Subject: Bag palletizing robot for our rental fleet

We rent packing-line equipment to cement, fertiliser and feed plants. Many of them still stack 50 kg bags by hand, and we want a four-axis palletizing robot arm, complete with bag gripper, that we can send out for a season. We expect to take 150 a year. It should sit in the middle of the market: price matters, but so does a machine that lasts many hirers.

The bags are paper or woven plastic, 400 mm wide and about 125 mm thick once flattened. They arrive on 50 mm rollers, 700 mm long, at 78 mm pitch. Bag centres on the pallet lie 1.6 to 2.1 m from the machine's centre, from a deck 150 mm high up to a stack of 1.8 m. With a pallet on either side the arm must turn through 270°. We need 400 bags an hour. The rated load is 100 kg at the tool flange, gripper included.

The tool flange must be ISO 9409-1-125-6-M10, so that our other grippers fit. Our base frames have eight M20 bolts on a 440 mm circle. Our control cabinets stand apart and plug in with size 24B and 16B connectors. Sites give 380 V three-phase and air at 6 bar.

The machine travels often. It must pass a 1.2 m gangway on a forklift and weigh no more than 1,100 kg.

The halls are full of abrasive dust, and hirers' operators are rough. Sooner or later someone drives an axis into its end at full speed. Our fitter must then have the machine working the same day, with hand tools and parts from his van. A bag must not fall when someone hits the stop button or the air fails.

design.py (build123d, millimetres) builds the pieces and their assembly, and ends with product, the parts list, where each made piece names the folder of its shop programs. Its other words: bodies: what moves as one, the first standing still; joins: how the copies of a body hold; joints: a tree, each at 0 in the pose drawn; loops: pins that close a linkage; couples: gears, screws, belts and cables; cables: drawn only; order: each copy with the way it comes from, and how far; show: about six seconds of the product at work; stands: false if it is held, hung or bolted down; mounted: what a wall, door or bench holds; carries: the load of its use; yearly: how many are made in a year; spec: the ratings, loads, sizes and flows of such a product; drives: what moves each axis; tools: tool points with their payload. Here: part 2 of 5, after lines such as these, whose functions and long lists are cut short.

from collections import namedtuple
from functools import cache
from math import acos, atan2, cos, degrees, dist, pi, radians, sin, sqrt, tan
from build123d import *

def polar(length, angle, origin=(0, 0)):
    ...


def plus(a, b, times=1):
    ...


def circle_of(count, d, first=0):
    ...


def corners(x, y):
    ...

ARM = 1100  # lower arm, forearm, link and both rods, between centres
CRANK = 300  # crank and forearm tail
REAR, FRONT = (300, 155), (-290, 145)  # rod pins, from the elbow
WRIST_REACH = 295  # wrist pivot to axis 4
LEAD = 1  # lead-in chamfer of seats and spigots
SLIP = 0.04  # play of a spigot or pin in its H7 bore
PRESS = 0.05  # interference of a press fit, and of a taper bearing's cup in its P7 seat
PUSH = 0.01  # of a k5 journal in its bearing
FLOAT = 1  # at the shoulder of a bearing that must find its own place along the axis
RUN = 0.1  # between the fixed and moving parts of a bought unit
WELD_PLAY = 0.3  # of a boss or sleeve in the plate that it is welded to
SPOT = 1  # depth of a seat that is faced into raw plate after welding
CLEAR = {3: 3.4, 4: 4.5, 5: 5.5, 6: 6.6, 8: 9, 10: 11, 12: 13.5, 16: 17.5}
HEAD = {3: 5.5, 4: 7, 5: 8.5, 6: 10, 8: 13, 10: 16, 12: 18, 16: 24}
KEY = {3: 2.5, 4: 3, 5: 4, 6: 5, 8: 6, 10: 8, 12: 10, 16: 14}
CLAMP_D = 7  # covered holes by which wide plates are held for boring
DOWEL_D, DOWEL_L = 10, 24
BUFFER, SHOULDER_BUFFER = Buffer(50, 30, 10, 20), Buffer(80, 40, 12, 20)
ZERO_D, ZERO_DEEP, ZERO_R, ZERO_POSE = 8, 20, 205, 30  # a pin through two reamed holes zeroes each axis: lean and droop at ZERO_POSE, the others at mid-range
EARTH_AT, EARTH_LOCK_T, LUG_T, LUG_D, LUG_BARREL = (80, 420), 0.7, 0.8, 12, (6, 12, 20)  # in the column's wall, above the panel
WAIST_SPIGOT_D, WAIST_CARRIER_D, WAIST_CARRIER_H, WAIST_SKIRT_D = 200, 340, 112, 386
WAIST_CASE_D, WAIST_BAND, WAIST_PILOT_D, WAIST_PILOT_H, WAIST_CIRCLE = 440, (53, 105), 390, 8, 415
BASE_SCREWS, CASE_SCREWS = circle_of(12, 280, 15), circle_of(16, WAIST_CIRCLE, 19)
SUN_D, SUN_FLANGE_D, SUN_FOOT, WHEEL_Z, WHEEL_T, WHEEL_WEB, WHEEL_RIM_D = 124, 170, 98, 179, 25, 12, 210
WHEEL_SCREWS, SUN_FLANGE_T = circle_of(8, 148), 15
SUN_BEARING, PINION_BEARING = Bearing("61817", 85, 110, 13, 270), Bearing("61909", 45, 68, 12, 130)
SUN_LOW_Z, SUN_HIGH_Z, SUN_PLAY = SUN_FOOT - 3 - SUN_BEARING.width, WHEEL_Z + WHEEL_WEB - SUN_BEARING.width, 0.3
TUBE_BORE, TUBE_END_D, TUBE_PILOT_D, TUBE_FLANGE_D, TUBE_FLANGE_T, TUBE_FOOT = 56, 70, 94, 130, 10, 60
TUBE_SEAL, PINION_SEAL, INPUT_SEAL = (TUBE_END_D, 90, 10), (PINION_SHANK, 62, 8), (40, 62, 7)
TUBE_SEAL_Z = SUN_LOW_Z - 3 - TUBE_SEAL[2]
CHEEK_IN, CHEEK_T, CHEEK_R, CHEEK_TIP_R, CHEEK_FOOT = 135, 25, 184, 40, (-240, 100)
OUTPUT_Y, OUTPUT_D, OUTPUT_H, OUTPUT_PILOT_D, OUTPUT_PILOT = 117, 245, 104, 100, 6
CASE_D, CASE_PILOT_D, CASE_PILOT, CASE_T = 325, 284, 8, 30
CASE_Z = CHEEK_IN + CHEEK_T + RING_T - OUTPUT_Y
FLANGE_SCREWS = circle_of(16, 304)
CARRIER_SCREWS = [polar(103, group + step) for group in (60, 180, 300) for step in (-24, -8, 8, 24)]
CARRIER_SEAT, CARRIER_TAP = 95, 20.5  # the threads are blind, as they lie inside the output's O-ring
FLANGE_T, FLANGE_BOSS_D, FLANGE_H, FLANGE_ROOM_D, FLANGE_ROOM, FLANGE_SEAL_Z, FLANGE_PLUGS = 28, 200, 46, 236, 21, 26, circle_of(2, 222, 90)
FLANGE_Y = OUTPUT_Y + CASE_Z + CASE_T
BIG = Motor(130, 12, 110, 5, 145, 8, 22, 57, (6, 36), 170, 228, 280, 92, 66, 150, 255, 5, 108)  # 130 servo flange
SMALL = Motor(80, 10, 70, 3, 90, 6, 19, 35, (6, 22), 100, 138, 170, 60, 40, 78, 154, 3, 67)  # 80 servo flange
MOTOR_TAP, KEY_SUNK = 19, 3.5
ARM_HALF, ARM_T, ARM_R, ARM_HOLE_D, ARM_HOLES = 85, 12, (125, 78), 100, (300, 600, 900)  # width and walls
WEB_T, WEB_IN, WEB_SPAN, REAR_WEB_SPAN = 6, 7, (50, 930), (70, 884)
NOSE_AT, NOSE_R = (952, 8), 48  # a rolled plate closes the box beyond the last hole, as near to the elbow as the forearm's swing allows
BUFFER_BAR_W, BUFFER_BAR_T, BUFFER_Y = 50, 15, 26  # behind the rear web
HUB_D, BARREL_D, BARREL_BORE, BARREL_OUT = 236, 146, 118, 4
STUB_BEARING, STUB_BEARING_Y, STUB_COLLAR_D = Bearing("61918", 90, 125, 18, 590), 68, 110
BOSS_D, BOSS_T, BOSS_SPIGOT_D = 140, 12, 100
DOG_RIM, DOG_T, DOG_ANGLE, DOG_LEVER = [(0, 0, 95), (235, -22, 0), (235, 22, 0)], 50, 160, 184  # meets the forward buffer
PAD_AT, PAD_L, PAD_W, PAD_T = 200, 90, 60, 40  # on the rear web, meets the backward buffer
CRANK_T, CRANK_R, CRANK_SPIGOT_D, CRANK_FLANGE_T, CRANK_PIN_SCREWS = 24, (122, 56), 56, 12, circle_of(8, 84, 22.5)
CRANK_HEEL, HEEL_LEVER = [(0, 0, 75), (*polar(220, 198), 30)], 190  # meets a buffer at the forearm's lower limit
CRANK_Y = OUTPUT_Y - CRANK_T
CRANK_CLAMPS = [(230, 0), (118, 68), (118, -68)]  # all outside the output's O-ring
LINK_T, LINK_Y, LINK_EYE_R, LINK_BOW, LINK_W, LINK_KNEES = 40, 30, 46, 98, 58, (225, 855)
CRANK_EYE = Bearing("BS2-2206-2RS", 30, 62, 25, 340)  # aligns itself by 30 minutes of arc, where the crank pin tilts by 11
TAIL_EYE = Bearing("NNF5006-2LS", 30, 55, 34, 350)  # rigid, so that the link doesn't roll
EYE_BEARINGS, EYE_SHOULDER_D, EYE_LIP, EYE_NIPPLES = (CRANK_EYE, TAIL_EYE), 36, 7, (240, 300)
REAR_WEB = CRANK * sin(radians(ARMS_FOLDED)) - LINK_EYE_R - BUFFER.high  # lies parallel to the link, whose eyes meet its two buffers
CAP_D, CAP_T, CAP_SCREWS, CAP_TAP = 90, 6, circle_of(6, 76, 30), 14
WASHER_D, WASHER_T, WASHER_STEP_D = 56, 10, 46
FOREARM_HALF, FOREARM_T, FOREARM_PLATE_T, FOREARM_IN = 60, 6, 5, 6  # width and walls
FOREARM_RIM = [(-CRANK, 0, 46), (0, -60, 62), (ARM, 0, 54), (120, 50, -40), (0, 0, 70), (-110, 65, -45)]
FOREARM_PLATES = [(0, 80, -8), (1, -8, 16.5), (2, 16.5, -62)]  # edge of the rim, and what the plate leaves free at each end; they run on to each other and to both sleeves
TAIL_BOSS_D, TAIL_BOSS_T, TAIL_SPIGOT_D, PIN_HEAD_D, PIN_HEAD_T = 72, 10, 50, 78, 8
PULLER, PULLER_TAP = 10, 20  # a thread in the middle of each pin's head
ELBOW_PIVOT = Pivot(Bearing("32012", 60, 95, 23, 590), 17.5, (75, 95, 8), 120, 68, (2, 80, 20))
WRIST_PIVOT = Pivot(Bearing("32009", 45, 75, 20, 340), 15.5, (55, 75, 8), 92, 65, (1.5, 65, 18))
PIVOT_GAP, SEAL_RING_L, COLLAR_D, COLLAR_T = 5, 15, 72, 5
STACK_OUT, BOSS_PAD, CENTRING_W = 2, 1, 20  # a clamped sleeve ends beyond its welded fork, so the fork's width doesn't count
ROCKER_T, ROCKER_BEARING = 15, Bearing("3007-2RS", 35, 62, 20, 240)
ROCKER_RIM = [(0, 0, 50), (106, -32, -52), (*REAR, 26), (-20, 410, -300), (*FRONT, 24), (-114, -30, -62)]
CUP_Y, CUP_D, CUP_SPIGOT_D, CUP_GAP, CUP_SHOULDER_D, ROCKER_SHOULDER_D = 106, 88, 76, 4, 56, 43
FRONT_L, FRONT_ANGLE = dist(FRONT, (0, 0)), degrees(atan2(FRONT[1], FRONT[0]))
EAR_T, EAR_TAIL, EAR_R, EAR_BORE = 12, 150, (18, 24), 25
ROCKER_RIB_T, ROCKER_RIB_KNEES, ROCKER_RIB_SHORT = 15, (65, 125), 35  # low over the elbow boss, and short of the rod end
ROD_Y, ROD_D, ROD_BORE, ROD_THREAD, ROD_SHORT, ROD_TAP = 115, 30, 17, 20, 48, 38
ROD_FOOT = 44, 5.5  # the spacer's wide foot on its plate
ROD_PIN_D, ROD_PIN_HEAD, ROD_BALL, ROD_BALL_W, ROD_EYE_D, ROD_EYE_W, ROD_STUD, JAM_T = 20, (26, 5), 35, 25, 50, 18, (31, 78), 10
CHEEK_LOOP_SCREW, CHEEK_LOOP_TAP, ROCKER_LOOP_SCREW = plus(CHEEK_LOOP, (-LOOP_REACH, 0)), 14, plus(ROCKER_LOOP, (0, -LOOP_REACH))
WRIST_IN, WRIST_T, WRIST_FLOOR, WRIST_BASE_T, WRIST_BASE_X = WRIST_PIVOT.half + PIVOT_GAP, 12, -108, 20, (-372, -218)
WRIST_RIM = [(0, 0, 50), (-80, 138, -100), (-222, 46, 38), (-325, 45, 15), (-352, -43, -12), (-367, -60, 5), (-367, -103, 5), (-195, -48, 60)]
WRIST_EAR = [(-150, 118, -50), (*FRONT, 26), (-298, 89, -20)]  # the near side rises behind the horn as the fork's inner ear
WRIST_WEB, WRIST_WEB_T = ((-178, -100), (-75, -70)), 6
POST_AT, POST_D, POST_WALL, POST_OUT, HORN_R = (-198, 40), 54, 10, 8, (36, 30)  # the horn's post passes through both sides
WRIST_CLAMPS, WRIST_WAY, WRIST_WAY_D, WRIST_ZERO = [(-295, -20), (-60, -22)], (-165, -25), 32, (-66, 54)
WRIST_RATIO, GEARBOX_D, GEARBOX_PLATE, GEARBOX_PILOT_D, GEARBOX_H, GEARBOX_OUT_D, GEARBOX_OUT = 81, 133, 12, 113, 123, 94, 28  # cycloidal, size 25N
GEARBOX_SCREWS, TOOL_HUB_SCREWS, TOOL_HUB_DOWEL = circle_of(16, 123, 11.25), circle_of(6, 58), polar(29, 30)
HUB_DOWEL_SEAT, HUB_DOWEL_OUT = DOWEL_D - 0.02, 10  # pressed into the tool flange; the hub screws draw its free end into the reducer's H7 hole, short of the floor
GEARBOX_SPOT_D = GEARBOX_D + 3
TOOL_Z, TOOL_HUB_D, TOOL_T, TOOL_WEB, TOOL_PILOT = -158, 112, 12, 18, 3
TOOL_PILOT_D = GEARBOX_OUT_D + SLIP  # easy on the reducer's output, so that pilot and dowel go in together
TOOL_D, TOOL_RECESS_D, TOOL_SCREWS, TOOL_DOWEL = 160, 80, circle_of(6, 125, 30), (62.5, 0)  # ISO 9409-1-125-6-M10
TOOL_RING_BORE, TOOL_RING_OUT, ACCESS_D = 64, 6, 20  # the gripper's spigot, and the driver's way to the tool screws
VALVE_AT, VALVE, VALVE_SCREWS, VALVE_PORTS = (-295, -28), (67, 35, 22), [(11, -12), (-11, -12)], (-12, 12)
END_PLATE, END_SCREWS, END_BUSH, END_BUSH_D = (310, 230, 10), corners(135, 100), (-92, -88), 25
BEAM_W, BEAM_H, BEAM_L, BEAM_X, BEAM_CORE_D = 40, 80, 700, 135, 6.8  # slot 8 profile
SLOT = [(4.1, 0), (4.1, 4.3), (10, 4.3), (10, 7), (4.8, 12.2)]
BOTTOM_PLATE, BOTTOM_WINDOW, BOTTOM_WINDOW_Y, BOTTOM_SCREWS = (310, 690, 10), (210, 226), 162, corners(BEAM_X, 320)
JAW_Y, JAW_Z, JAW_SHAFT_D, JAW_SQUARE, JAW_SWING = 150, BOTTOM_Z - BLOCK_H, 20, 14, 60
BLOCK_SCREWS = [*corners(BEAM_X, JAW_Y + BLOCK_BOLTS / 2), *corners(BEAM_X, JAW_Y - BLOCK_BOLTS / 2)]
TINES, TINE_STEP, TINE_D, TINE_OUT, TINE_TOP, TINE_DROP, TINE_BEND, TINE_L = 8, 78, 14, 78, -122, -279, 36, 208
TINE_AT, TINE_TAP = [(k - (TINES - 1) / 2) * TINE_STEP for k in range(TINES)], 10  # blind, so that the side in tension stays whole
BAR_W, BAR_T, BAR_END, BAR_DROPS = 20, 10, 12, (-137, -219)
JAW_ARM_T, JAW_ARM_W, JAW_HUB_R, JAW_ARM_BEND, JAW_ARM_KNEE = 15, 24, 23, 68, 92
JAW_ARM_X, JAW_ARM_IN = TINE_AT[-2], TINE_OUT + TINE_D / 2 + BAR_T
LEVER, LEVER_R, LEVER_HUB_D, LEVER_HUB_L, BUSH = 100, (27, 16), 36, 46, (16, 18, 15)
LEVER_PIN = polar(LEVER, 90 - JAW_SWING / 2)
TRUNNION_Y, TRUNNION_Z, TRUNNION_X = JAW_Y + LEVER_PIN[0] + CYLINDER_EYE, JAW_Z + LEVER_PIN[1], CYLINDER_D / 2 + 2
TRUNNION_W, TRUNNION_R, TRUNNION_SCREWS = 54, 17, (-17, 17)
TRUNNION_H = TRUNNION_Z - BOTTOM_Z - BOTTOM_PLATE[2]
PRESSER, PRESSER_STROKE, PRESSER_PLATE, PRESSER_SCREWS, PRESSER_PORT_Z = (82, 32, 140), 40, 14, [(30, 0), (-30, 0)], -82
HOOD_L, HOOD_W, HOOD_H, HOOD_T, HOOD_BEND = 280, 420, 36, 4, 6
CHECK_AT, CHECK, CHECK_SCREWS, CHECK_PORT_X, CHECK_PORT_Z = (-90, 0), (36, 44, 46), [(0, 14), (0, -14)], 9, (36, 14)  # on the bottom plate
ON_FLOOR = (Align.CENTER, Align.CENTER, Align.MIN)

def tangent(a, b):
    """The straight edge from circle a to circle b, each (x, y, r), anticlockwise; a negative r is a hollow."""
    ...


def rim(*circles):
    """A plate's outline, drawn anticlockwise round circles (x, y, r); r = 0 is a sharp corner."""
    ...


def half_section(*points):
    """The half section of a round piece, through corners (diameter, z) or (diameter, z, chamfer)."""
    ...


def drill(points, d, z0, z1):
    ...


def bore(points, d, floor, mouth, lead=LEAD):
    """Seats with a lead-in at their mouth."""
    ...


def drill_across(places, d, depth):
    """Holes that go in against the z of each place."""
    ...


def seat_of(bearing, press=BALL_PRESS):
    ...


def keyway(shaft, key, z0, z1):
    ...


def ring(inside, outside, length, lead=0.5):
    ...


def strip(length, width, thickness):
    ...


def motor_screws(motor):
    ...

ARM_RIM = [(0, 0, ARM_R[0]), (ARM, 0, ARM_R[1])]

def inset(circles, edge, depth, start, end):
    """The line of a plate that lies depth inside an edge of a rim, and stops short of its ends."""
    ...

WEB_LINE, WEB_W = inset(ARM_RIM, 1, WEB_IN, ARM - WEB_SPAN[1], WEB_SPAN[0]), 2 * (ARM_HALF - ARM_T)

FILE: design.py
NOSE_FEET = (REAR_WEB_SPAN[1], WEB_T - REAR_WEB, 0), (*inset(ARM_RIM, 1, WEB_IN + WEB_T, ARM - WEB_SPAN[1], 0)[0], 0)  # the webs' inner corners
NOSE_LEGS = tangent(NOSE_FEET[0], (*NOSE_AT, NOSE_R)), tangent((*NOSE_AT, NOSE_R), NOSE_FEET[1])


def make_arm_nose():
    rear, front = [(*polar(WEB_T, leg[2], foot), 0) for leg, foot in zip(NOSE_LEGS, NOSE_FEET)]
    with BuildPart() as nose:
        extrude(rim(rear, (*NOSE_AT, NOSE_R + WEB_T), front, NOSE_FEET[1], (*NOSE_AT, -NOSE_R), NOSE_FEET[0]), WEB_W / 2, both=True)
    return nose.part


def make_buffer_bar():
    with BuildPart() as bar:
        Box(BUFFER_BAR_W, WEB_W, BUFFER_BAR_T, align=ON_FLOOR)
        drill([(0, BUFFER_Y)], BUFFER.stud, 0, BUFFER_BAR_T)
    return bar.part


def make_stop_pad():
    return strip(PAD_L, PAD_W, PAD_T)


def make_stop_dog():
    with BuildPart() as dog:
        extrude(rim(*DOG_RIM), DOG_T)
        split(bisect_by=Plane.YZ)  # a saddle on the barrel
        drill([(0, 0)], BARREL_D + WELD_PLAY, 0, DOG_T)
        drill([(ZERO_R, 0)], ZERO_D, DOG_T - ZERO_DEEP, DOG_T)
    return dog.part


def make_arm_barrel():
    end, seat = ARM_HALF + BARREL_OUT, STUB_BEARING.od  # the bearing's outer ring slides in
    with BuildPart() as barrel:
        revolve(half_section((BARREL_BORE, -ARM_HALF, LEAD), (BARREL_D, -ARM_HALF, LEAD), (BARREL_D, end, LEAD), (seat, end, LEAD),
                             (seat, STUB_BEARING_Y - FLOAT), (BARREL_BORE, STUB_BEARING_Y - FLOAT)), Axis.Z)
    return barrel.part


def hub_section(stock=0):
    """stock lies on the face and the pilot, which are cut after welding."""
    face, pilot, end = OUTPUT_Y - ARM_HALF + stock, OUTPUT_PILOT_D - SLIP + 2 * stock, OUTPUT_Y - ARM_HALF + OUTPUT_PILOT
    return half_section((0, -4), (BARREL_BORE - 0.2, -4, LEAD), (BARREL_BORE - 0.2, 0), (HUB_D, 0), (HUB_D, face, LEAD + stock), (pilot, face), (pilot, end, LEAD + stock), (0, end))


def make_arm_hub():
    face = OUTPUT_Y - ARM_HALF
    with BuildPart() as hub:
        revolve(hub_section(), Axis.Z)
        drill(CARRIER_SCREWS, 12, face - CARRIER_TAP, face)
    return hub.part


def weld_boss(hole, spigot, sunk, d, proud):
    with BuildPart() as boss:
        revolve(half_section((hole, -sunk), (spigot, -sunk, LEAD), (spigot, 0), (d, 0), (d, proud, LEAD), (hole, proud)), Axis.Z)
        bore([(0, 0)], hole, -sunk, proud)
    return boss.part


def make_elbow_boss():
    """The near boss, whose faced pad locates the forearm."""
    with BuildPart() as boss:
        add(weld_boss(ELBOW_PIVOT.bearing.bore, BOSS_SPIGOT_D, ARM_T, BOSS_D, BOSS_T))
        with Locations((0, 0, -ARM_T - BOSS_PAD)):
            add(make_washer(ELBOW_PIVOT.bearing.bore, ELBOW_PIVOT.seal[0], BOSS_PAD))
    return boss.part


def make_far_elbow_boss():
    return weld_boss(ELBOW_PIVOT.seal[0], BOSS_SPIGOT_D, ARM_T, BOSS_D, BOSS_T)


def make_crank():
    with BuildPart() as crank:
        extrude(rim((0, 0, CRANK_R[0]), (CRANK, 0, CRANK_R[1])), CRANK_T)
        extrude(rim(*CRANK_HEEL), CRANK_T)
        bore([(0, 0)], OUTPUT_PILOT_D, CRANK_T, 0)
        bore([(CRANK, 0)], CRANK_SPIGOT_D, 0, CRANK_T)
        drill([plus((CRANK, 0), at) for at in CRANK_PIN_SCREWS], 10, 0, CRANK_T)
        drill([(ZERO_R, 0)], ZERO_D, 0, CRANK_T)
        drill(CARRIER_SCREWS, 12, CRANK_T - CARRIER_TAP, CRANK_T)
        drill(CRANK_CLAMPS, CLAMP_D, 0, CRANK_T)
    return crank.part


def make_crank_stub():
    journal, seat, pilot = STUB_BEARING.bore + PUSH, STUB_BEARING_Y + STUB_BEARING.width, OUTPUT_PILOT_D - SLIP
    with BuildPart() as stub:
        revolve(half_section((0, STUB_BEARING_Y), (journal, STUB_BEARING_Y, LEAD), (journal, seat), (STUB_COLLAR_D, seat), (STUB_COLLAR_D, CRANK_Y),
                             (OUTPUT_PILOT_D + PRESS, CRANK_Y), (OUTPUT_PILOT_D + PRESS, OUTPUT_Y - 2), (pilot, OUTPUT_Y - 1),
                             (pilot, OUTPUT_Y + OUTPUT_PILOT, LEAD), (0, OUTPUT_Y + OUTPUT_PILOT)), Axis.Z)
    return stub.part


END_TAP = 32  # M12 for an end washer's screw
CRANK_PIN_SINK = 22.4  # ISO 10642 M10


def make_crank_pin():
    """Pressed through the crank, and screwed to it by its flange: the joint stays shut to 3800 N m, where the drive's peak gives 3200."""
    start, seat, end = LINK_Y - CRANK_EYE.width / 2 + 0.5, LINK_Y + CRANK_EYE.width / 2, OUTPUT_Y + CRANK_FLANGE_T
    body, tight, flange = CRANK_SPIGOT_D - 1, CRANK_SPIGOT_D + PRESS, 2 * CRANK_R[1]
    with BuildPart() as pin:
        revolve(half_section((0, start), (CRANK_EYE.bore, start, LEAD), (CRANK_EYE.bore, seat), (EYE_SHOULDER_D, seat), (EYE_SHOULDER_D, seat + 4), (body, seat + 14),
                             (body, CRANK_Y - 1), (tight, CRANK_Y + 1), (tight, OUTPUT_Y), (flange, OUTPUT_Y), (flange, end, 0.5), (0, end)), Axis.Z)
        drill([(0, 0)], 12, start, start + END_TAP)
        bore(CRANK_PIN_SCREWS, CLEAR[10], OUTPUT_Y, end, (CRANK_PIN_SINK - CLEAR[10]) / 2)
    return pin.part


def eye_step(bearing):
    """The depth of the shoulder, and of the cap's spigot, that keep a bearing in the middle of the link."""
    return (LINK_T - bearing.width) / 2


EYE_PORTS = [Pos(*polar(LINK_EYE_R, angle, (u, 0)), LINK_T / 2) * Rot(0, 0, angle) * Rot(0, 90, 0) for u, angle in zip((0, ARM), EYE_NIPPLES)]


def make_link():
    outer, inner, (low, high) = LINK_BOW + LINK_W / 2, LINK_BOW - LINK_W / 2, LINK_KNEES
    eyes = [(0, 0), (ARM, 0)]
    screws = [plus(eye, at) for eye in eyes for at in CAP_SCREWS]
    with BuildPart() as link:
        extrude(rim((0, 0, LINK_EYE_R), (low, 40 - outer, 40), (high, 40 - outer, 40), (ARM, 0, LINK_EYE_R), (high, 60 - inner, -60), (low, 60 - inner, -60)), LINK_T)
        for eye, bearing in zip(eyes, EYE_BEARINGS):
            drill([eye], bearing.od - EYE_LIP, 0, eye_step(bearing))
            bore([eye], seat_of(bearing), eye_step(bearing), LINK_T)
        drill(screws, 5, 0, LINK_T)
        drill(screws, 6, LINK_T - CAP_TAP, LINK_T)
        drill_across(EYE_PORTS, 6, LINK_EYE_R)  # to the groove in the bearing's outer ring
    return link.part


def eye_cap(bearing):
    hole, spigot, step = bearing.od - EYE_LIP, bearing.od - 0.1, eye_step(bearing)
    with BuildPart() as cap:
        revolve(half_section((hole, -step), (spigot, -step, 0.5), (spigot, 0), (CAP_D, 0), (CAP_D, CAP_T, LEAD), (hole, CAP_T, 0.5)), Axis.Z)
        drill(CAP_SCREWS, CLEAR[6], 0, CAP_T)
    return cap.part


def make_crank_eye_cap():
    return eye_cap(CRANK_EYE)


def make_link_cap():
    return eye_cap(TAIL_EYE)


def make_end_washer():
    sink = 27  # ISO 10642 M12
    with BuildPart() as washer:
        revolve(half_section((CLEAR[12], 0), (WASHER_STEP_D, 0), (WASHER_STEP_D, 1), (WASHER_D, 1), (WASHER_D, WASHER_T, LEAD), (sink, WASHER_T),
                             (CLEAR[12], WASHER_T - (sink - CLEAR[12]) / 2)), Axis.Z)
    return washer.part


# Forearm and its pivots

FOREARM_LINES = [inset(FOREARM_RIM, edge, FOREARM_IN, start, end) for edge, start, end in FOREARM_PLATES]
FOREARM_INSIDE, TAIL_OUT, BOSS_OUT, WRIST_OUT = FOREARM_HALF - FOREARM_T, FOREARM_HALF + TAIL_BOSS_T, ARM_HALF + BOSS_T, WRIST_IN + WRIST_T


def make_forearm_side():
    with BuildPart() as side:
        extrude(rim(*FOREARM_RIM), FOREARM_T)
        for u, d in ((-CRANK, TAIL_SPIGOT_D), (0, ELBOW_PIVOT.sleeve), (ARM, WRIST_PIVOT.sleeve)):
            drill([(u, 0)], d + WELD_PLAY, 0, FOREARM_T)
    return side.part


def make_tail_plate():
    return strip(dist(*FOREARM_LINES[0]), 2 * FOREARM_INSIDE, FOREARM_PLATE_T)


def make_forearm_top():
    return strip(dist(*FOREARM_LINES[1]), 2 * FOREARM_INSIDE, FOREARM_PLATE_T)


def make_forearm_bottom():
    return strip(dist(*FOREARM_LINES[2]), 2 * FOREARM_INSIDE, FOREARM_PLATE_T)


def make_tail_boss():
    return weld_boss(EYE_SHOULDER_D, TAIL_SPIGOT_D, FOREARM_T, TAIL_BOSS_D, TAIL_BOSS_T)


def make_tail_pin():
    """It floats in its bosses by STACK_OUT each way, so the crank's eye alone places the link."""
    seat, shank, shoulder, head = TAIL_EYE.bore - SLIP / 2, EYE_SHOULDER_D - SLIP / 2, TAIL_EYE.width / 2 - LINK_Y, TAIL_OUT + STACK_OUT
    with BuildPart() as pin:
        revolve(half_section((0, 0.5 - TAIL_OUT), (seat, 0.5 - TAIL_OUT, LEAD), (seat, shoulder), (shank, shoulder, 0.5), (shank, head), (PIN_HEAD_D, head),
                             (PIN_HEAD_D, head + PIN_HEAD_T, LEAD), (0, head + PIN_HEAD_T)), Axis.Z)
        drill([(0, 0)], 12, 0.5 - TAIL_OUT, 0.5 - TAIL_OUT + END_TAP)
        drill([(0, 0)], PULLER, head + PIN_HEAD_T - PULLER_TAP, head + PIN_HEAD_T)
    return pin.part


def make_tail_sleeve():
    return ring(TAIL_EYE.bore, EYE_SHOULDER_D - SLIP / 2, TAIL_OUT + STACK_OUT - LINK_Y - TAIL_EYE.width / 2)


def shoulder_of(pivot):
    """From the forearm's middle to the back of each bearing cup."""
    return pivot.half + PIVOT_GAP - SEAL_RING_L - pivot.bearing.width


def sleeve_port(pivot):
    return Pos(pivot.sleeve / 2, 0) * Rot(0, 90, 0)


def sleeve(pivot):
    back, seat, shoulder = shoulder_of(pivot), seat_of(pivot.bearing, PRESS), pivot.bearing.od - 10
    with BuildPart() as tube:
        revolve(half_section((seat, -pivot.half, LEAD), (pivot.sleeve, -pivot.half, LEAD), (pivot.sleeve, pivot.half, LEAD), (seat, pivot.half, LEAD),
                             (seat, back), (shoulder, back), (shoulder, -back), (seat, -back)), Axis.Z)
        drill_across([sleeve_port(pivot)], 6, (pivot.sleeve - shoulder) / 2 + 1)
    return tube.part


def make_elbow_sleeve():
    return sleeve(ELBOW_PIVOT)


def make_wrist_sleeve():
    return sleeve(WRIST_PIVOT)


def distance_tube(pivot):
    """Its collar keeps it within 1 of the sleeve's axis until the shaft is in."""
    inside, outside, collar, end = pivot.bearing.bore + 0.2, pivot.bearing.bore + 9, pivot.bearing.od - 12, shoulder_of(pivot)
    with BuildPart() as tube:
        revolve(half_section((inside, -end, LEAD), (outside, -end, 0.5), (outside, -CENTRING_W / 2), (collar, -CENTRING_W / 2, LEAD), (collar, CENTRING_W / 2, LEAD),
                             (outside, CENTRING_W / 2), (outside, end, 0.5), (inside, end, LEAD)), Axis.Z)
    return tube.part


def make_elbow_distance_tube():
    return distance_tube(ELBOW_PIVOT)


def make_wrist_distance_tube():
    return distance_tube(WRIST_PIVOT)


def make_elbow_seal_ring():
    return ring(ELBOW_PIVOT.bearing.bore + 0.1, ELBOW_PIVOT.seal[0], SEAL_RING_L - BOSS_PAD, LEAD)


def make_wrist_seal_ring():
    return ring(WRIST_PIVOT.bearing.bore + 0.1, WRIST_PIVOT.seal[0], SEAL_RING_L, LEAD)


def sliding_bush(pivot, fork):
    """The far seal's track; it slides in the fork's bore, so that the nut clamps the bearings and not the fork."""
    return ring(pivot.bearing.bore, pivot.seal[0] - SLIP / 2, SEAL_RING_L + fork + STACK_OUT, LEAD)


def make_elbow_sliding_bush():
    return sliding_bush(ELBOW_PIVOT, ARM_T + BOSS_T)


def make_wrist_sliding_bush():
    return sliding_bush(WRIST_PIVOT, WRIST_T)


ELBOW_NUT, WRIST_NUT = BOSS_OUT + STACK_OUT, WRIST_OUT + STACK_OUT


def nut_end(pivot, face):
    """Corners of a pivot shaft's threaded end, with its relief sunk behind the face that the nut bears on."""
    d, (pitch, _, high) = pivot.bearing.bore, pivot.nut
    return [(0, -face - high - 3), (d, -face - high - 3, pitch), (d, 1 - face), (d - 2 * pitch, 1 - face), (d - 2 * pitch, 5 - face), (d - SLIP / 2, 5 - face)]


CUP_END = CUP_Y + 2 * ROCKER_BEARING.width + CUP_GAP


def make_elbow_shaft():
    d, collar, end = ELBOW_PIVOT.bearing.bore - SLIP / 2, BOSS_OUT + COLLAR_T, CUP_END - 0.5
    with BuildPart() as shaft:
        revolve(half_section(*nut_end(ELBOW_PIVOT, ELBOW_NUT), (d, BOSS_OUT), (COLLAR_D, BOSS_OUT), (COLLAR_D, collar, LEAD), (ROCKER_SHOULDER_D, collar),
                             (ROCKER_SHOULDER_D, CUP_Y), (ROCKER_BEARING.bore, CUP_Y), (ROCKER_BEARING.bore, end, LEAD), (0, end)), Axis.Z)
        drill([(0, 0)], 12, end - END_TAP, end)
    return shaft.part


def make_wrist_shaft():
    d, end = WRIST_PIVOT.bearing.bore - SLIP / 2, WRIST_OUT + PIN_HEAD_T
    with BuildPart() as shaft:
        revolve(half_section(*nut_end(WRIST_PIVOT, WRIST_NUT), (d, WRIST_OUT), (PIN_HEAD_D, WRIST_OUT), (PIN_HEAD_D, end, LEAD), (0, end)), Axis.Z)
        drill([(0, 0)], PULLER, end - PULLER_TAP, end)
    return shaft.part


# Rocker and rods


def make_rocker():
    with BuildPart() as rocker:
        extrude(rim(*ROCKER_RIM), ROCKER_T)
        drill([(0, 0)], CUP_SPIGOT_D + WELD_PLAY, 0, ROCKER_T)
        bore([REAR, FRONT], ROD_PIN_D, ROCKER_T, 0, 0.5)
        drill([ROCKER_LOOP_SCREW], 6, 0, ROCKER_T)
    return rocker.part


def make_rocker_rib():
    """It carries the ear, and leads the front rod's pull into the cup."""
    (low, high), start, end = ROCKER_RIB_KNEES, CUP_D / 2, FRONT_L - ROCKER_RIB_SHORT
    cup, ear = CHEEK_IN - CUP_Y, CHEEK_IN - WRIST_OUT
    with BuildPart() as rib:
        with BuildSketch():
            Polygon((start, 0), (end, 0), (end, ear), (high, ear), (low, cup), (start, cup), align=None)
        extrude(amount=ROCKER_RIB_T / 2, both=True)
    return rib.part


def make_rocker_ear():
    with BuildPart() as ear:
        extrude(rim((EAR_TAIL, 0, EAR_R[0]), (FRONT_L, 0, EAR_R[1])), EAR_T)
        bore([(FRONT_L, 0)], EAR_BORE, EAR_T, 0, 0.5)
    return ear.part


def make_rocker_cup():
    od, end, inner = seat_of(ROCKER_BEARING), CHEEK_IN + ROCKER_T, CUP_Y + ROCKER_BEARING.width
    with BuildPart() as cup:
        revolve(half_section((od, CUP_Y, LEAD), (CUP_D, CUP_Y, LEAD), (CUP_D, CHEEK_IN), (CUP_SPIGOT_D, CHEEK_IN), (CUP_SPIGOT_D, end, 0.5), (od, end, LEAD),
                             (od, inner + CUP_GAP), (CUP_SHOULDER_D, inner + CUP_GAP), (CUP_SHOULDER_D, inner), (od, inner)), Axis.Z)
    return cup.part


def make_rocker_spacer():
    return ring(ROCKER_BEARING.bore + 0.2, CUP_SHOULDER_D - 2, CUP_GAP)


def make_levelling_rod():
    length = ARM - 2 * ROD_SHORT
    with BuildPart() as rod:
        with BuildSketch():
            Circle(ROD_D / 2)
            Circle(ROD_BORE / 2, mode=Mode.SUBTRACT)
        extrude(amount=length)
        drill([(0, 0)], ROD_THREAD, 0, ROD_TAP)
        drill([(0, 0)], ROD_THREAD, length - ROD_TAP, length)
    return rod.part


ROD_PIN_L, ROD_PIN_TAP = CHEEK_IN + ROCKER_T - 0.5 - (ROD_Y - ROD_BALL_W / 2), 30


def headed_pin(head, high):
    d = ROD_PIN_D - SLIP / 2
    with BuildPart() as pin:
        revolve(half_section((0, -high), (head, -high, LEAD), (head, 0), (d, 0), (d, ROD_PIN_L, LEAD), (0, ROD_PIN_L)), Axis.Z)
        drill([(0, 0)], 12, ROD_PIN_L - ROD_PIN_TAP, ROD_PIN_L)
    return pin.part


def make_rod_pin():
    return headed_pin(*ROD_PIN_HEAD)


def make_fork_pin():
    """Its long head slides in the fork's inner ear, so the screw clamps the ball and not the fork."""
    return headed_pin(EAR_BORE - SLIP / 2, ROD_Y - ROD_BALL_W / 2 - WRIST_IN + LEAD)


def make_rod_spacer():
    """Under its M12 screw the pin's joint stays shut to 290 N m; the rear rod, which has no fork, gives it 220 in an emergency stop."""
    inside, (foot, thick), top = ROD_PIN_D + 0.2, ROD_FOOT, CHEEK_IN - ROD_Y - ROD_BALL_W / 2
    with BuildPart() as spacer:
        revolve(half_section((inside, 0, 0.3), (ROD_PIN_HEAD[0] + 1, 0, 0.3), (ROD_PIN_HEAD[0] + 1, top - thick), (foot, top - thick, 0.5), (foot, top, 0.3), (inside, top, 0.3)), Axis.Z)
    return spacer.part


# Wrist


def wrist_plate(circles, hole):
    with BuildPart() as side:
        extrude(rim(*circles), WRIST_T)
        bore([(0, 0)], hole, 0, WRIST_T)
        drill([POST_AT], POST_D + WELD_PLAY, 0, WRIST_T)
        drill(WRIST_CLAMPS, CLAMP_D, 0, WRIST_T)
    return side.part


def make_wrist_side():
    with BuildPart() as side:
        add(wrist_plate(WRIST_RIM[:2] + WRIST_EAR + WRIST_RIM[3:], WRIST_PIVOT.bearing.bore))
        bore([FRONT], EAR_BORE, WRIST_T, 0, 0.5)
        drill([plus(VALVE_AT, at) for at in VALVE_SCREWS], 4, 0, WRIST_T)
        drill([WRIST_WAY], WRIST_WAY_D, 0, WRIST_T)
    return side.part


def make_far_wrist_side():
    return wrist_plate(WRIST_RIM, WRIST_PIVOT.seal[0])


def make_wrist_base():
    with BuildPart() as base:
        with BuildSketch():
            with Locations((sum(WRIST_BASE_X) / 2 + WRIST_REACH, 0)):
                Rectangle(WRIST_BASE_X[1] - WRIST_BASE_X[0], 2 * WRIST_IN)
        extrude(amount=WRIST_BASE_T)
        drill([(0, 0)], GEARBOX_SPOT_D, WRIST_BASE_T - SPOT, WRIST_BASE_T)
        bore([(0, 0)], GEARBOX_PILOT_D, 0, WRIST_BASE_T - SPOT)
        drill(GEARBOX_SCREWS, 5, 0, WRIST_BASE_T)
        drill([WRIST_ZERO], ZERO_D, 0, WRIST_BASE_T)
    return base.part


def make_wrist_web():
    return strip(dist(*WRIST_WEB), 2 * WRIST_IN, WRIST_WEB_T)

def make_horn_post():
    with BuildPart() as post:
        with BuildSketch():
            Circle(POST_D / 2)
            Circle(POST_D / 2 - POST_WALL, mode=Mode.SUBTRACT)
        extrude(amount=CHEEK_IN + WRIST_OUT + POST_OUT)
    return post.part


def make_horn():
    with BuildPart() as horn:
        extrude(rim((*POST_AT, HORN_R[0]), (*FRONT, HORN_R[1])), ROCKER_T)
        bore([FRONT], ROD_PIN_D, ROCKER_T, 0, 0.5)
    return horn.part


GEARBOX_Z = WRIST_FLOOR + WRIST_BASE_T - SPOT
TOOL_H = GEARBOX_Z - GEARBOX_OUT - TOOL_Z


def make_tool_flange():
    top = TOOL_H + TOOL_PILOT
    with BuildPart() as flange:
        revolve(half_section((0, TOOL_H - TOOL_WEB), (TOOL_RECESS_D, TOOL_H - TOOL_WEB), (TOOL_RECESS_D, 0, LEAD),
                             (TOOL_D, 0, 0.5), (TOOL_D, TOOL_T, LEAD), (TOOL_HUB_D, TOOL_T), (TOOL_HUB_D, top, LEAD), (TOOL_PILOT_D, top, 0.5),
                             (TOOL_PILOT_D, TOOL_H), (0, TOOL_H)), Axis.Z)
        drill(TOOL_HUB_SCREWS, CLEAR[8], TOOL_H - TOOL_WEB, TOOL_H)
        drill(TOOL_SCREWS, 10, 0, TOOL_T)
        drill([TOOL_HUB_DOWEL], HUB_DOWEL_SEAT, TOOL_H - TOOL_WEB, TOOL_H)
        drill([TOOL_DOWEL], DOWEL_D, 0, TOOL_T)
    return flange.part


# Gripper


def make_end_plate():
    with BuildPart() as plate:
        with BuildSketch():
            RectangleRounded(*END_PLATE[:2], 6)
        extrude(amount=END_PLATE[2])
        bore([(0, 0)], TOOL_RECESS_D, 0, END_PLATE[2])
        drill([WRIST_ZERO], ZERO_D, 0, END_PLATE[2])
        bore([TOOL_DOWEL], DOWEL_D, 0, END_PLATE[2], 0.5)
        drill(TOOL_SCREWS, CLEAR[10], 0, END_PLATE[2])
        drill(END_SCREWS, CLEAR[8], 0, END_PLATE[2])
        drill([END_BUSH], END_BUSH_D, 0, END_PLATE[2])
    return plate.part


def make_centring_ring():
    tight, spigot, foot = TOOL_RECESS_D + PRESS, TOOL_RECESS_D - SLIP, -END_PLATE[2]
    with BuildPart() as part:
        revolve(half_section((TOOL_RING_BORE, foot, 0.5), (tight, foot, LEAD), (tight, -1), (spigot, -0.5), (spigot, TOOL_RING_OUT, LEAD), (TOOL_RING_BORE, TOOL_RING_OUT, 0.5)), Axis.Z)
    return part.part


def beam_section():
    cores = [(0, BEAM_H / 4), (0, -BEAM_H / 4)]
    mouths = [Pos(core) * Rot(0, 0, turn) * Pos(0, -BEAM_W / 2) for core, end in zip(cores, (180, 0)) for turn in (end, 90, -90)]
    with BuildSketch() as section:
        RectangleRounded(BEAM_W, BEAM_H, 3)
        with Locations(*mouths):
            Polygon(*SLOT, *[(-x, y) for x, y in SLOT[::-1]], align=None, mode=Mode.SUBTRACT)
        with Locations(*cores):
            Circle(BEAM_CORE_D / 2, mode=Mode.SUBTRACT)
        Polygon((16, -5), (16, 5), (12, 5), (5, 12), (-5, 12), (-12, 5), (-16, 5), (-16, -5), (-12, -5), (-5, -12), (5, -12), (12, -5), align=None, mode=Mode.SUBTRACT)
    return section.sketch


def make_beam():
    with BuildPart() as beam:
        extrude(beam_section(), BEAM_L / 2, both=True)
    return beam.part


TRUNNION_HOLES = [at for step in TRUNNION_SCREWS for at in corners(TRUNNION_X + BUSH[2] / 2, TRUNNION_Y + step)]


def make_bottom_plate():
    with BuildPart() as plate:
        with BuildSketch():
            RectangleRounded(*BOTTOM_PLATE[:2], 6)
            with Locations((0, BOTTOM_WINDOW_Y), (0, -BOTTOM_WINDOW_Y)):
                RectangleRounded(*BOTTOM_WINDOW, 20, mode=Mode.SUBTRACT)
        extrude(amount=BOTTOM_PLATE[2])
        drill(BOTTOM_SCREWS + BLOCK_SCREWS + TRUNNION_HOLES + PRESSER_SCREWS, CLEAR[8], 0, BOTTOM_PLATE[2])
        drill([at for at in TOOL_SCREWS if abs(at[0]) > 1], ACCESS_D, 0, BOTTOM_PLATE[2])
        drill([plus(CHECK_AT, at) for at in CHECK_SCREWS], CLEAR[4], 0, BOTTOM_PLATE[2])
    return plate.part


def make_trunnion_block():
    with BuildPart() as block:
        extrude(rim((0, 0, TRUNNION_R), (-TRUNNION_W / 2, -16, 0), (-TRUNNION_W / 2, -TRUNNION_H, 0), (TRUNNION_W / 2, -TRUNNION_H, 0), (TRUNNION_W / 2, -16, 0)), BUSH[2])
        bore([(0, 0)], BUSH[1], 0, BUSH[2], 0.5)
        drill_across([Pos(x, -TRUNNION_H, BUSH[2] / 2) * Rot(90, 0, 0) for x in TRUNNION_SCREWS], 8, MOTOR_TAP + 2)
    return block.part


JAW_SHOULDER, JAW_END, JAW_TAP = JAW_ARM_X - JAW_ARM_T / 2, JAW_ARM_X + JAW_ARM_T / 2 - 0.5, 24
HUB_TURN = Rot(0, 0, 90)  # the keyseat lies across the cylinder's pull, where the shaft bends least
JAW_KEY = HUB_TURN * Pos(JAW_SHAFT_D / 2 - KEY_SUNK, 0, 0) * Rot(0, 90, 0)
LEVER_PORT = Pos(-LEVER_HUB_D / 2, 0, LEVER_HUB_L / 2 - 6) * Rot(0, -90, 0)


def jaw_shaft_blank():
    return half_section((0, -JAW_END), (JAW_SHAFT_D, -JAW_END, LEAD), (JAW_SHAFT_D, JAW_END, LEAD), (0, JAW_END))


def make_jaw_shaft():
    with BuildPart() as shaft:
        revolve(jaw_shaft_blank(), Axis.Z)
        for way in (1, -1):
            with BuildSketch(Plane.XY.offset(way * JAW_SHOULDER)):
                Circle(JAW_SHAFT_D)
                Rectangle(JAW_SQUARE - SLIP, JAW_SQUARE - SLIP, mode=Mode.SUBTRACT)
            extrude(amount=way * JAW_ARM_T, mode=Mode.SUBTRACT)
            drill([(0, 0)], 8, way * JAW_END, way * (JAW_END - JAW_TAP))
        with BuildSketch(Plane(JAW_KEY)):
            SlotOverall(*BIG.key[::-1])
        extrude(amount=BIG.key[0], mode=Mode.SUBTRACT)
    return shaft.part


def lever_hub_blank():
    half = LEVER_HUB_L / 2
    return half_section((JAW_SHAFT_D, -half, 0.5), (LEVER_HUB_D, -half, 0.5), (LEVER_HUB_D, half, 0.5), (JAW_SHAFT_D, half, 0.5))


def make_lever_hub():
    with BuildPart() as hub:
        revolve(lever_hub_blank(), Axis.Z)
        keyway(JAW_SHAFT_D, BIG.key[0], -LEVER_HUB_L / 2, LEVER_HUB_L / 2)
        drill_across([LEVER_PORT], 6, (LEVER_HUB_D - JAW_SHAFT_D) / 2 + 1)
    return hub.part


def make_jaw_lever():
    with BuildPart() as lever:
        extrude(rim((0, 0, LEVER_R[0]), (*LEVER_PIN, LEVER_R[1])), BUSH[2])
        drill([(0, 0)], LEVER_HUB_D + WELD_PLAY, 0, BUSH[2])
        bore([LEVER_PIN], BUSH[1], 0, BUSH[2], 0.5)
    return lever.part


JAW_ARM_HOLES = [Pos(JAW_ARM_IN + JAW_ARM_W, drop, JAW_ARM_T / 2) * Rot(0, 90, 0) for drop in BAR_DROPS]


def make_jaw_arm():
    knee, foot = (JAW_ARM_IN - JAW_ARM_BEND, -JAW_ARM_KNEE), BAR_DROPS[1] - BAR_W / 2
    with BuildPart() as arm:
        extrude(rim((0, 0, JAW_HUB_R), (*knee, -JAW_ARM_BEND), (JAW_ARM_IN + 2, foot, 2), (JAW_ARM_IN + JAW_ARM_W - 2, foot, 2), (*knee, JAW_ARM_BEND + JAW_ARM_W)), JAW_ARM_T)
        with BuildSketch():
            Rectangle(JAW_SQUARE, JAW_SQUARE)
        extrude(amount=JAW_ARM_T, mode=Mode.SUBTRACT)
        drill_across(JAW_ARM_HOLES, CLEAR[6], JAW_ARM_W)
    return arm.part


def make_finger_bar():
    with BuildPart() as bar:
        Box(2 * (TINE_AT[-1] + BAR_END), BAR_W, BAR_T, align=ON_FLOOR)
        drill([(x, 0) for x in TINE_AT], CLEAR[6], 0, BAR_T)
    return bar.part


TINE_HOLES = [Pos(TINE_OUT + TINE_D / 2, drop, 0) * Rot(0, 90, 0) for drop in BAR_DROPS]


def make_tine():
    with BuildPart() as tine:
        with BuildLine() as path:
            FilletPolyline((TINE_OUT, TINE_TOP), (TINE_OUT, TINE_DROP), (TINE_OUT - TINE_L, TINE_DROP), radius=TINE_BEND)
        with BuildSketch(Plane((TINE_OUT, TINE_TOP, 0), z_dir=(0, -1, 0))):
            Circle(TINE_D / 2)
        sweep()
        chamfer([edge for face in tine.faces().filter_by(GeomType.PLANE) for edge in face.edges()], 2)  # blunt, to spare the bag
        drill_across(TINE_HOLES, 6, TINE_TAP)
    return tine.part


def make_hood():
    with BuildPart() as hood:
        with BuildSketch(Plane.YZ) as section:
            Rectangle(HOOD_W, HOOD_H, align=(Align.CENTER, Align.MAX))
            fillet(section.vertices().group_by(Axis.Y)[-1], HOOD_BEND + HOOD_T)
            with Locations((0, -HOOD_T - HOOD_H)):
                RectangleRounded(HOOD_W - 2 * HOOD_T, 2 * HOOD_H, HOOD_BEND, mode=Mode.SUBTRACT)
        extrude(amount=HOOD_L / 2, both=True)
        drill(PRESSER_SCREWS, CLEAR[6], -HOOD_T, 0)
        drill(TOOL_SCREWS, ACCESS_D, -HOOD_T, 0)
    return hood.part


# Bought parts, modelled simply to their catalogue sizes


@cache
def make_screw(d, length, kind="ISO4762"):
    heads = {"ISO4762": [(d, 0), (HEAD[d], 0), (HEAD[d], d, d / 10), (0, d)],
             "ISO7380": [(d, 0), (1.75 * d, 0), (1.75 * d, 0.1 * d), (1.4 * d, 0.35 * d), (0.8 * d, 0.55 * d), (0, 0.55 * d)],
             "ISO10642": [(d, -0.62 * d), (2.24 * d, 0), (0, 0)]}
    top = heads[kind][-1][1]
    with BuildPart() as screw:
        revolve(half_section((0, -length), (d, -length, d / 12), *heads[kind]), Axis.Z)
        with BuildSketch(Plane.XY.offset(top)):
            RegularPolygon(KEY[d] / 2 if kind == "ISO4762" else d / 3, 6, major_radius=False)
        extrude(amount=-0.4 * d, mode=Mode.SUBTRACT)
    return screw.part


@cache
def make_washer(inside, outside, thickness):
    with BuildPart() as washer:
        revolve(half_section((inside, 0), (outside, 0), (outside, thickness), (inside, thickness)), Axis.Z)
    return washer.part


def make_earth_lug():
    d, start, end = LUG_BARREL
    with BuildPart() as lug:
        with BuildSketch():
            Circle(LUG_D / 2)
            Rectangle(d, end, align=(Align.CENTER, Align.MIN))
            Circle(3.2, mode=Mode.SUBTRACT)
        extrude(amount=LUG_T)
        with Locations(Pos(0, (start + end) / 2, d / 2 + LUG_T / 2) * Rot(90, 0, 0)):
            Cylinder(d / 2, end - start)
    return lug.part


def make_post_plug():
    """Its three ribs are drawn as they sit, bent back in the post's bore."""
    bore = POST_D - 2 * POST_WALL
    ribs = [corner for z in (-14, -10, -6) for corner in ((bore - 3, z), (bore + 0.1, z + 1), (bore + 0.1, z + 2), (bore - 3, z + 2))]
    with BuildPart() as plug:
        revolve(half_section((0, 0), (bore - 6, 0), (bore - 6, -14), *ribs, (bore - 3, 0), (POST_D - 4, 0), (POST_D - 4, 3, 1.5), (0, 3)), Axis.Z)
    return plug.part


def make_dowel(d=DOWEL_D, length=DOWEL_L):
    with BuildPart() as dowel:
        revolve(half_section((0, 0), (d, 0, 1), (d, length, 1), (0, length)), Axis.Z)
    return dowel.part


def make_jam_nut():
    with BuildPart() as nut:
        with BuildSketch():
            RegularPolygon(15, 6, major_radius=False)
        extrude(amount=JAM_T)
        revolve(half_section((ROD_THREAD, 0), (30, 0), (35, 1.5), (35, JAM_T - 1.5), (30, JAM_T), (ROD_THREAD, JAM_T)), Axis.Z, mode=Mode.INTERSECT)
    return nut.part


def nut_ports(pivot, r):
    """The three locking screws' places, at a radius."""
    return [Rot(0, 0, turn) * Pos(r, 0, pivot.nut[2] / 2) * Rot(0, 90, 0) for turn in (15, 135, 255)]


def make_slotted_nut(pivot):
    _, od, high = pivot.nut
    with BuildPart() as nut:
        revolve(half_section((pivot.bearing.bore, 0), (od, 0, 2), (od, high, LEAD), (pivot.bearing.bore, high)), Axis.Z)
        with PolarLocations(od / 2, 3, 75):
            Box(6, 7, high, align=ON_FLOOR, mode=Mode.SUBTRACT)
        drill_across(nut_ports(pivot, od / 2), 6, (od - pivot.bearing.bore) / 2 + 1)
    return nut.part


@cache
def make_o_ring(inside, cord):
    with BuildPart() as seal:
        Torus((inside + cord) / 2, cord / 2)
    return seal.part


def o_ring_groove(inside, cord, face, way, gap=0):
    """A face groove that squeezes its ring by a fifth."""
    middle, floor = inside + cord, face - way * (0.8 * cord - gap)
    revolve(half_section((middle - 1.35 * cord, face), (middle + 1.35 * cord, face), (middle + 1.35 * cord, floor), (middle - 1.35 * cord, floor)), Axis.Z, mode=Mode.SUBTRACT)


@cache
def make_shaft_seal(shaft, od, width):
    with BuildPart() as seal:
        revolve(half_section((shaft, 0.5), (shaft + 3, 0), (od, 0, 0.6), (od, width, 0.6), (od - 4, width), (od - 4, 2.2), (shaft + 6, 2.2), (shaft + 6, width - 0.5),
                             (shaft + 3, width - 0.5), (shaft, width - 2), (shaft + 3, 2), (shaft, 1)), Axis.Z)
    return seal.part


@cache
def make_ball_ring(bearing, outer):
    """One ring of a rolling bearing; the outer one takes in the balls or rollers and the seals."""
    _, d, od, width, _ = bearing
    race = d + 0.3 * (od - d) + RUN * outer
    track = [(race, 0.3 * width), (race - 0.1 * (od - d), 0.5 * width), (race, 0.7 * width)]
    with BuildPart() as part:
        if outer:
            land = od - 0.25 * (od - d)
            revolve(half_section((race, 0.6), *track, (race, width - 0.6), (land, width - 0.6), (land, width), (od, width, 0.6), (od, 0, 0.6), (land, 0), (land, 0.6)), Axis.Z)
        else:
            revolve(half_section((d, 0, 0.6), (race, 0), *track, (race, width), (d, width, 0.6)), Axis.Z)
    return part.part


@cache
def make_taper_ring(pivot, outer):
    """The cup, or the cone with its rollers; the cup's back lies on z = 0."""
    _, d, od, width, _ = pivot.bearing
    low, high = od - 13, od - 4
    with BuildPart() as part:
        if outer:
            revolve(half_section((low, 0), (od, 0, LEAD), (od, pivot.cup), (high, pivot.cup)), Axis.Z)
        else:
            revolve(half_section((d, 0), (d + 9, 0), (d + 9, 1), (low + (high - low) / pivot.cup - RUN, 1), (high - RUN, pivot.cup), (d + 16, width - 2), (d + 16, width), (d, width, LEAD)), Axis.Z)
    return part.part


def make_ball(d, hole, width):
    with BuildPart() as ball:
        Sphere(d / 2)
        Box(d, d, width, mode=Mode.INTERSECT)
        drill([(0, 0)], hole, -width, width)
    return ball.part


def make_rod_end():
    with BuildPart() as end:
        Cylinder(ROD_EYE_D / 2, ROD_EYE_W)
        chamfer(end.edges().filter_by(GeomType.CIRCLE), 2)
        with Locations(Pos(ROD_BALL / 2 + 2, 0, 0) * Rot(0, 90, 0)):
            Cylinder(ROD_THREAD / 2, ROD_STUD[1] - ROD_BALL / 2 - 2, align=ON_FLOOR)
        Sphere((ROD_BALL + RUN / 2) / 2, mode=Mode.SUBTRACT)
    return end.part


def planets(radius, d, z0, z1):
    with Locations(*[(x, y, z0) for x, y in circle_of(3, 2 * radius)]):
        Cylinder(d / 6, z1 - z0 + 1, align=ON_FLOOR)
        with Locations((0, 0, 1)):
            Cylinder(d / 2, z1 - z0 - 1, align=ON_FLOOR)


WAIST_O_RING, CASE_O_RING, OUTPUT_O_RING, WAIST_DRAIN = (382, 2.5), (262, 3), (224, 2.5), (75, 0)


def make_waist_case():
    (low, high), top = WAIST_BAND, WAIST_BAND[1] + WAIST_PILOT_H
    with BuildPart() as case:
        revolve(half_section((WAIST_CARRIER_D, 6), (WAIST_SKIRT_D, 6, 2), (WAIST_SKIRT_D, low), (WAIST_CASE_D, low, 2), (WAIST_CASE_D, high, 2), (WAIST_PILOT_D - SLIP, high),
                             (WAIST_PILOT_D - SLIP, top, 0.3), (WAIST_CARRIER_D, top), (WAIST_CARRIER_D, 80), (WAIST_CARRIER_D - 20, 80), (WAIST_CARRIER_D - 20, 40), (WAIST_CARRIER_D, 40)), Axis.Z)
        o_ring_groove(*WAIST_O_RING, top, 1, 0.2)
        drill(CASE_SCREWS, CLEAR[12], low, high)
    return case.part


def make_waist_carrier():
    d, hollow = WAIST_CARRIER_D - RUN, TUBE_END_D + 12
    with BuildPart() as carrier:
        revolve(half_section((hollow, -8, 3), (WAIST_SPIGOT_D - SLIP, -8, LEAD), (WAIST_SPIGOT_D - SLIP, 0), (d, 0, LEAD), (d, 40 - RUN / 2), (d - 20, 40 - RUN / 2),
                             (d - 20, 80 + RUN / 2), (d, 80 + RUN / 2), (d, WAIST_CARRIER_H), (SUN_D + RUN, WAIST_CARRIER_H), (SUN_D + RUN, SUN_LOW_Z + SUN_BEARING.width),
                             (SUN_BEARING.od, SUN_LOW_Z + SUN_BEARING.width, LEAD), (SUN_BEARING.od, SUN_LOW_Z), (SUN_BEARING.od - 6, SUN_LOW_Z), (SUN_BEARING.od - 6, SUN_LOW_Z - 3),
                             (TUBE_SEAL[1], SUN_LOW_Z - 3, LEAD), (TUBE_SEAL[1], TUBE_SEAL_Z), (hollow, TUBE_SEAL_Z)), Axis.Z)
        planets(112, 99, WAIST_CARRIER_H, WAIST_CARRIER_H + 20)
        drill(BASE_SCREWS, 16, 0, 34)
        drill([WAIST_DRAIN], 10, -8, 4)
    return carrier.part


def make_waist_sun():
    """It stands on the low bearing in the reducer's own carrier, which centres it on the planets."""
    d, top, journal, high = SUN_D - SLIP, WHEEL_Z + WHEEL_WEB, SUN_BEARING.bore + PUSH, seat_of(SUN_BEARING)
    shoulder, inside = SUN_LOW_Z + SUN_BEARING.width, TUBE_END_D + 6
    with BuildPart() as sun:
        revolve(half_section((inside, SUN_LOW_Z), (journal, SUN_LOW_Z, LEAD), (journal, shoulder), (SUN_BEARING.bore + 7, shoulder), (SUN_BEARING.bore + 7, SUN_FOOT), (SUN_D, SUN_FOOT),
                             (SUN_D, WHEEL_Z - SUN_FLANGE_T), (SUN_FLANGE_D, WHEEL_Z - SUN_FLANGE_T), (SUN_FLANGE_D, WHEEL_Z), (d, WHEEL_Z), (d, top, LEAD),
                             (high, top, LEAD), (high, SUN_HIGH_Z), (SUN_BEARING.od - 6, SUN_HIGH_Z), (SUN_BEARING.od - 6, SUN_FOOT + 24), (inside, SUN_FOOT + 10)), Axis.Z)
        drill(WHEEL_SCREWS, 8, WHEEL_Z - SUN_FLANGE_T, WHEEL_Z)
    return sun.part


def make_reducer_case():
    nose, pilot, top = CHEEK_IN - OUTPUT_Y, CASE_PILOT_D - SLIP, CASE_Z + CASE_T + CASE_PILOT
    with BuildPart() as case:
        revolve(half_section((OUTPUT_D, nose), (pilot, nose, LEAD), (pilot, CASE_Z), (CASE_D, CASE_Z, LEAD), (CASE_D, CASE_Z + CASE_T, LEAD), (pilot, CASE_Z + CASE_T), (pilot, top, LEAD),
                             (OUTPUT_D, top), (OUTPUT_D, 80), (OUTPUT_D - 20, 80), (OUTPUT_D - 20, 40), (OUTPUT_D, 40)), Axis.Z)
        o_ring_groove(*CASE_O_RING, top, 1, 0.2)
        drill(FLANGE_SCREWS, CLEAR[12], CASE_Z, CASE_Z + CASE_T)
    return case.part


INPUT_SPAN = 78, FLANGE_Y - OUTPUT_Y + FLANGE_H - BIG.spigot - 3


def make_reducer_carrier():
    d = OUTPUT_D - RUN
    with BuildPart() as carrier:
        revolve(half_section((0, OUTPUT_PILOT + 2), (OUTPUT_PILOT_D, OUTPUT_PILOT + 2), (OUTPUT_PILOT_D, 0, LEAD), (d, 0, LEAD), (d, 40 - RUN / 2), (d - 20, 40 - RUN / 2), (d - 20, 80 + RUN / 2),
                             (d, 80 + RUN / 2), (d, OUTPUT_H), (INPUT_SEAL[0] + RUN, OUTPUT_H), (INPUT_SEAL[0] + RUN, INPUT_SPAN[0] - 12), (0, INPUT_SPAN[0] - 12)), Axis.Z)
        planets(64, 87, OUTPUT_H, OUTPUT_H + 12)
        o_ring_groove(*OUTPUT_O_RING, 0, -1)
        drill(CARRIER_SCREWS, CLEAR[12], 0, OUTPUT_H)
        drill(CARRIER_SCREWS, HEAD[12] + 2, CARRIER_SEAT, OUTPUT_H)
    return carrier.part


def input_sleeve(motor, d, z0, z1, deep):
    with BuildPart() as gear:
        revolve(half_section((0, z0), (d, z0, LEAD), (d, z1, 2), (motor.shaft, z1, 0.5), (motor.shaft, z1 - deep), (0, z1 - deep)), Axis.Z)
        keyway(motor.shaft, motor.key[0], z1 - deep, z1)
    return gear.part


def make_reducer_input():
    """A screw draws it against the end of the motor's shaft; its own end runs free."""
    with BuildPart() as gear:
        add(input_sleeve(BIG, INPUT_SEAL[0], *INPUT_SPAN, BIG.reach - BIG.spigot - 3))
        drill([(0, 0)], CLEAR[BIG.screw], *INPUT_SPAN)
    return gear.part


def gearbox_port(r):
    """The place of the screw that fixes the input hub on the motor's shaft, at a radius."""
    return Pos(-r, 0, GEARBOX_H - 18) * Rot(0, -90, 0)


def make_gearbox_case():
    pilot = GEARBOX_PILOT_D - SLIP
    with BuildPart() as case:
        Cylinder(GEARBOX_D / 2, GEARBOX_PLATE, align=ON_FLOOR)
        with BuildSketch(Plane.XY.offset(GEARBOX_H)):
            RectangleRounded(SMALL.square + 6, SMALL.square + 6, 6)
        extrude(amount=-28)
        revolve(half_section((0, -18), (pilot, -18, LEAD), (pilot, GEARBOX_H - 28, 4), (0, GEARBOX_H - 28)), Axis.Z)
        revolve(half_section((0, -18), (GEARBOX_OUT_D, -18), (GEARBOX_OUT_D, 0), (GEARBOX_OUT_D + 6, 0), (GEARBOX_OUT_D + 6, 60), (40, 60), (40, GEARBOX_H - 4), (SMALL.pilot, GEARBOX_H - 4),
                             (SMALL.pilot, GEARBOX_H), (0, GEARBOX_H)), Axis.Z, mode=Mode.SUBTRACT)
        drill(GEARBOX_SCREWS, CLEAR[5], 0, GEARBOX_PLATE)
        drill_across([gearbox_port(SMALL.square / 2 + 3)], 8, SMALL.square / 2)
        drill(motor_screws(SMALL), SMALL.screw, GEARBOX_H - 14, GEARBOX_H)
    return case.part


def make_gearbox_output():
    d = GEARBOX_OUT_D - SLIP
    with BuildPart() as output:
        revolve(half_section((0, -GEARBOX_OUT), (d, -GEARBOX_OUT, 0.5), (d, RUN / 2), (GEARBOX_OUT_D + 6 - RUN, RUN / 2), (GEARBOX_OUT_D + 6 - RUN, 60 - RUN / 2), (0, 60 - RUN / 2)), Axis.Z)
        drill(TOOL_HUB_SCREWS, 8, -GEARBOX_OUT, 16 - GEARBOX_OUT)
        drill([TOOL_HUB_DOWEL], DOWEL_D, -GEARBOX_OUT, DOWEL_L / 2 - GEARBOX_OUT)
    return output.part


def make_gearbox_input():
    with BuildPart() as hub:
        add(input_sleeve(SMALL, 40 - RUN, 60, GEARBOX_H - SMALL.spigot - 3, SMALL.reach - SMALL.spigot))  # 3 deeper than the shaft reaches
        drill_across([gearbox_port(20)], 6, 12)
    return hub.part
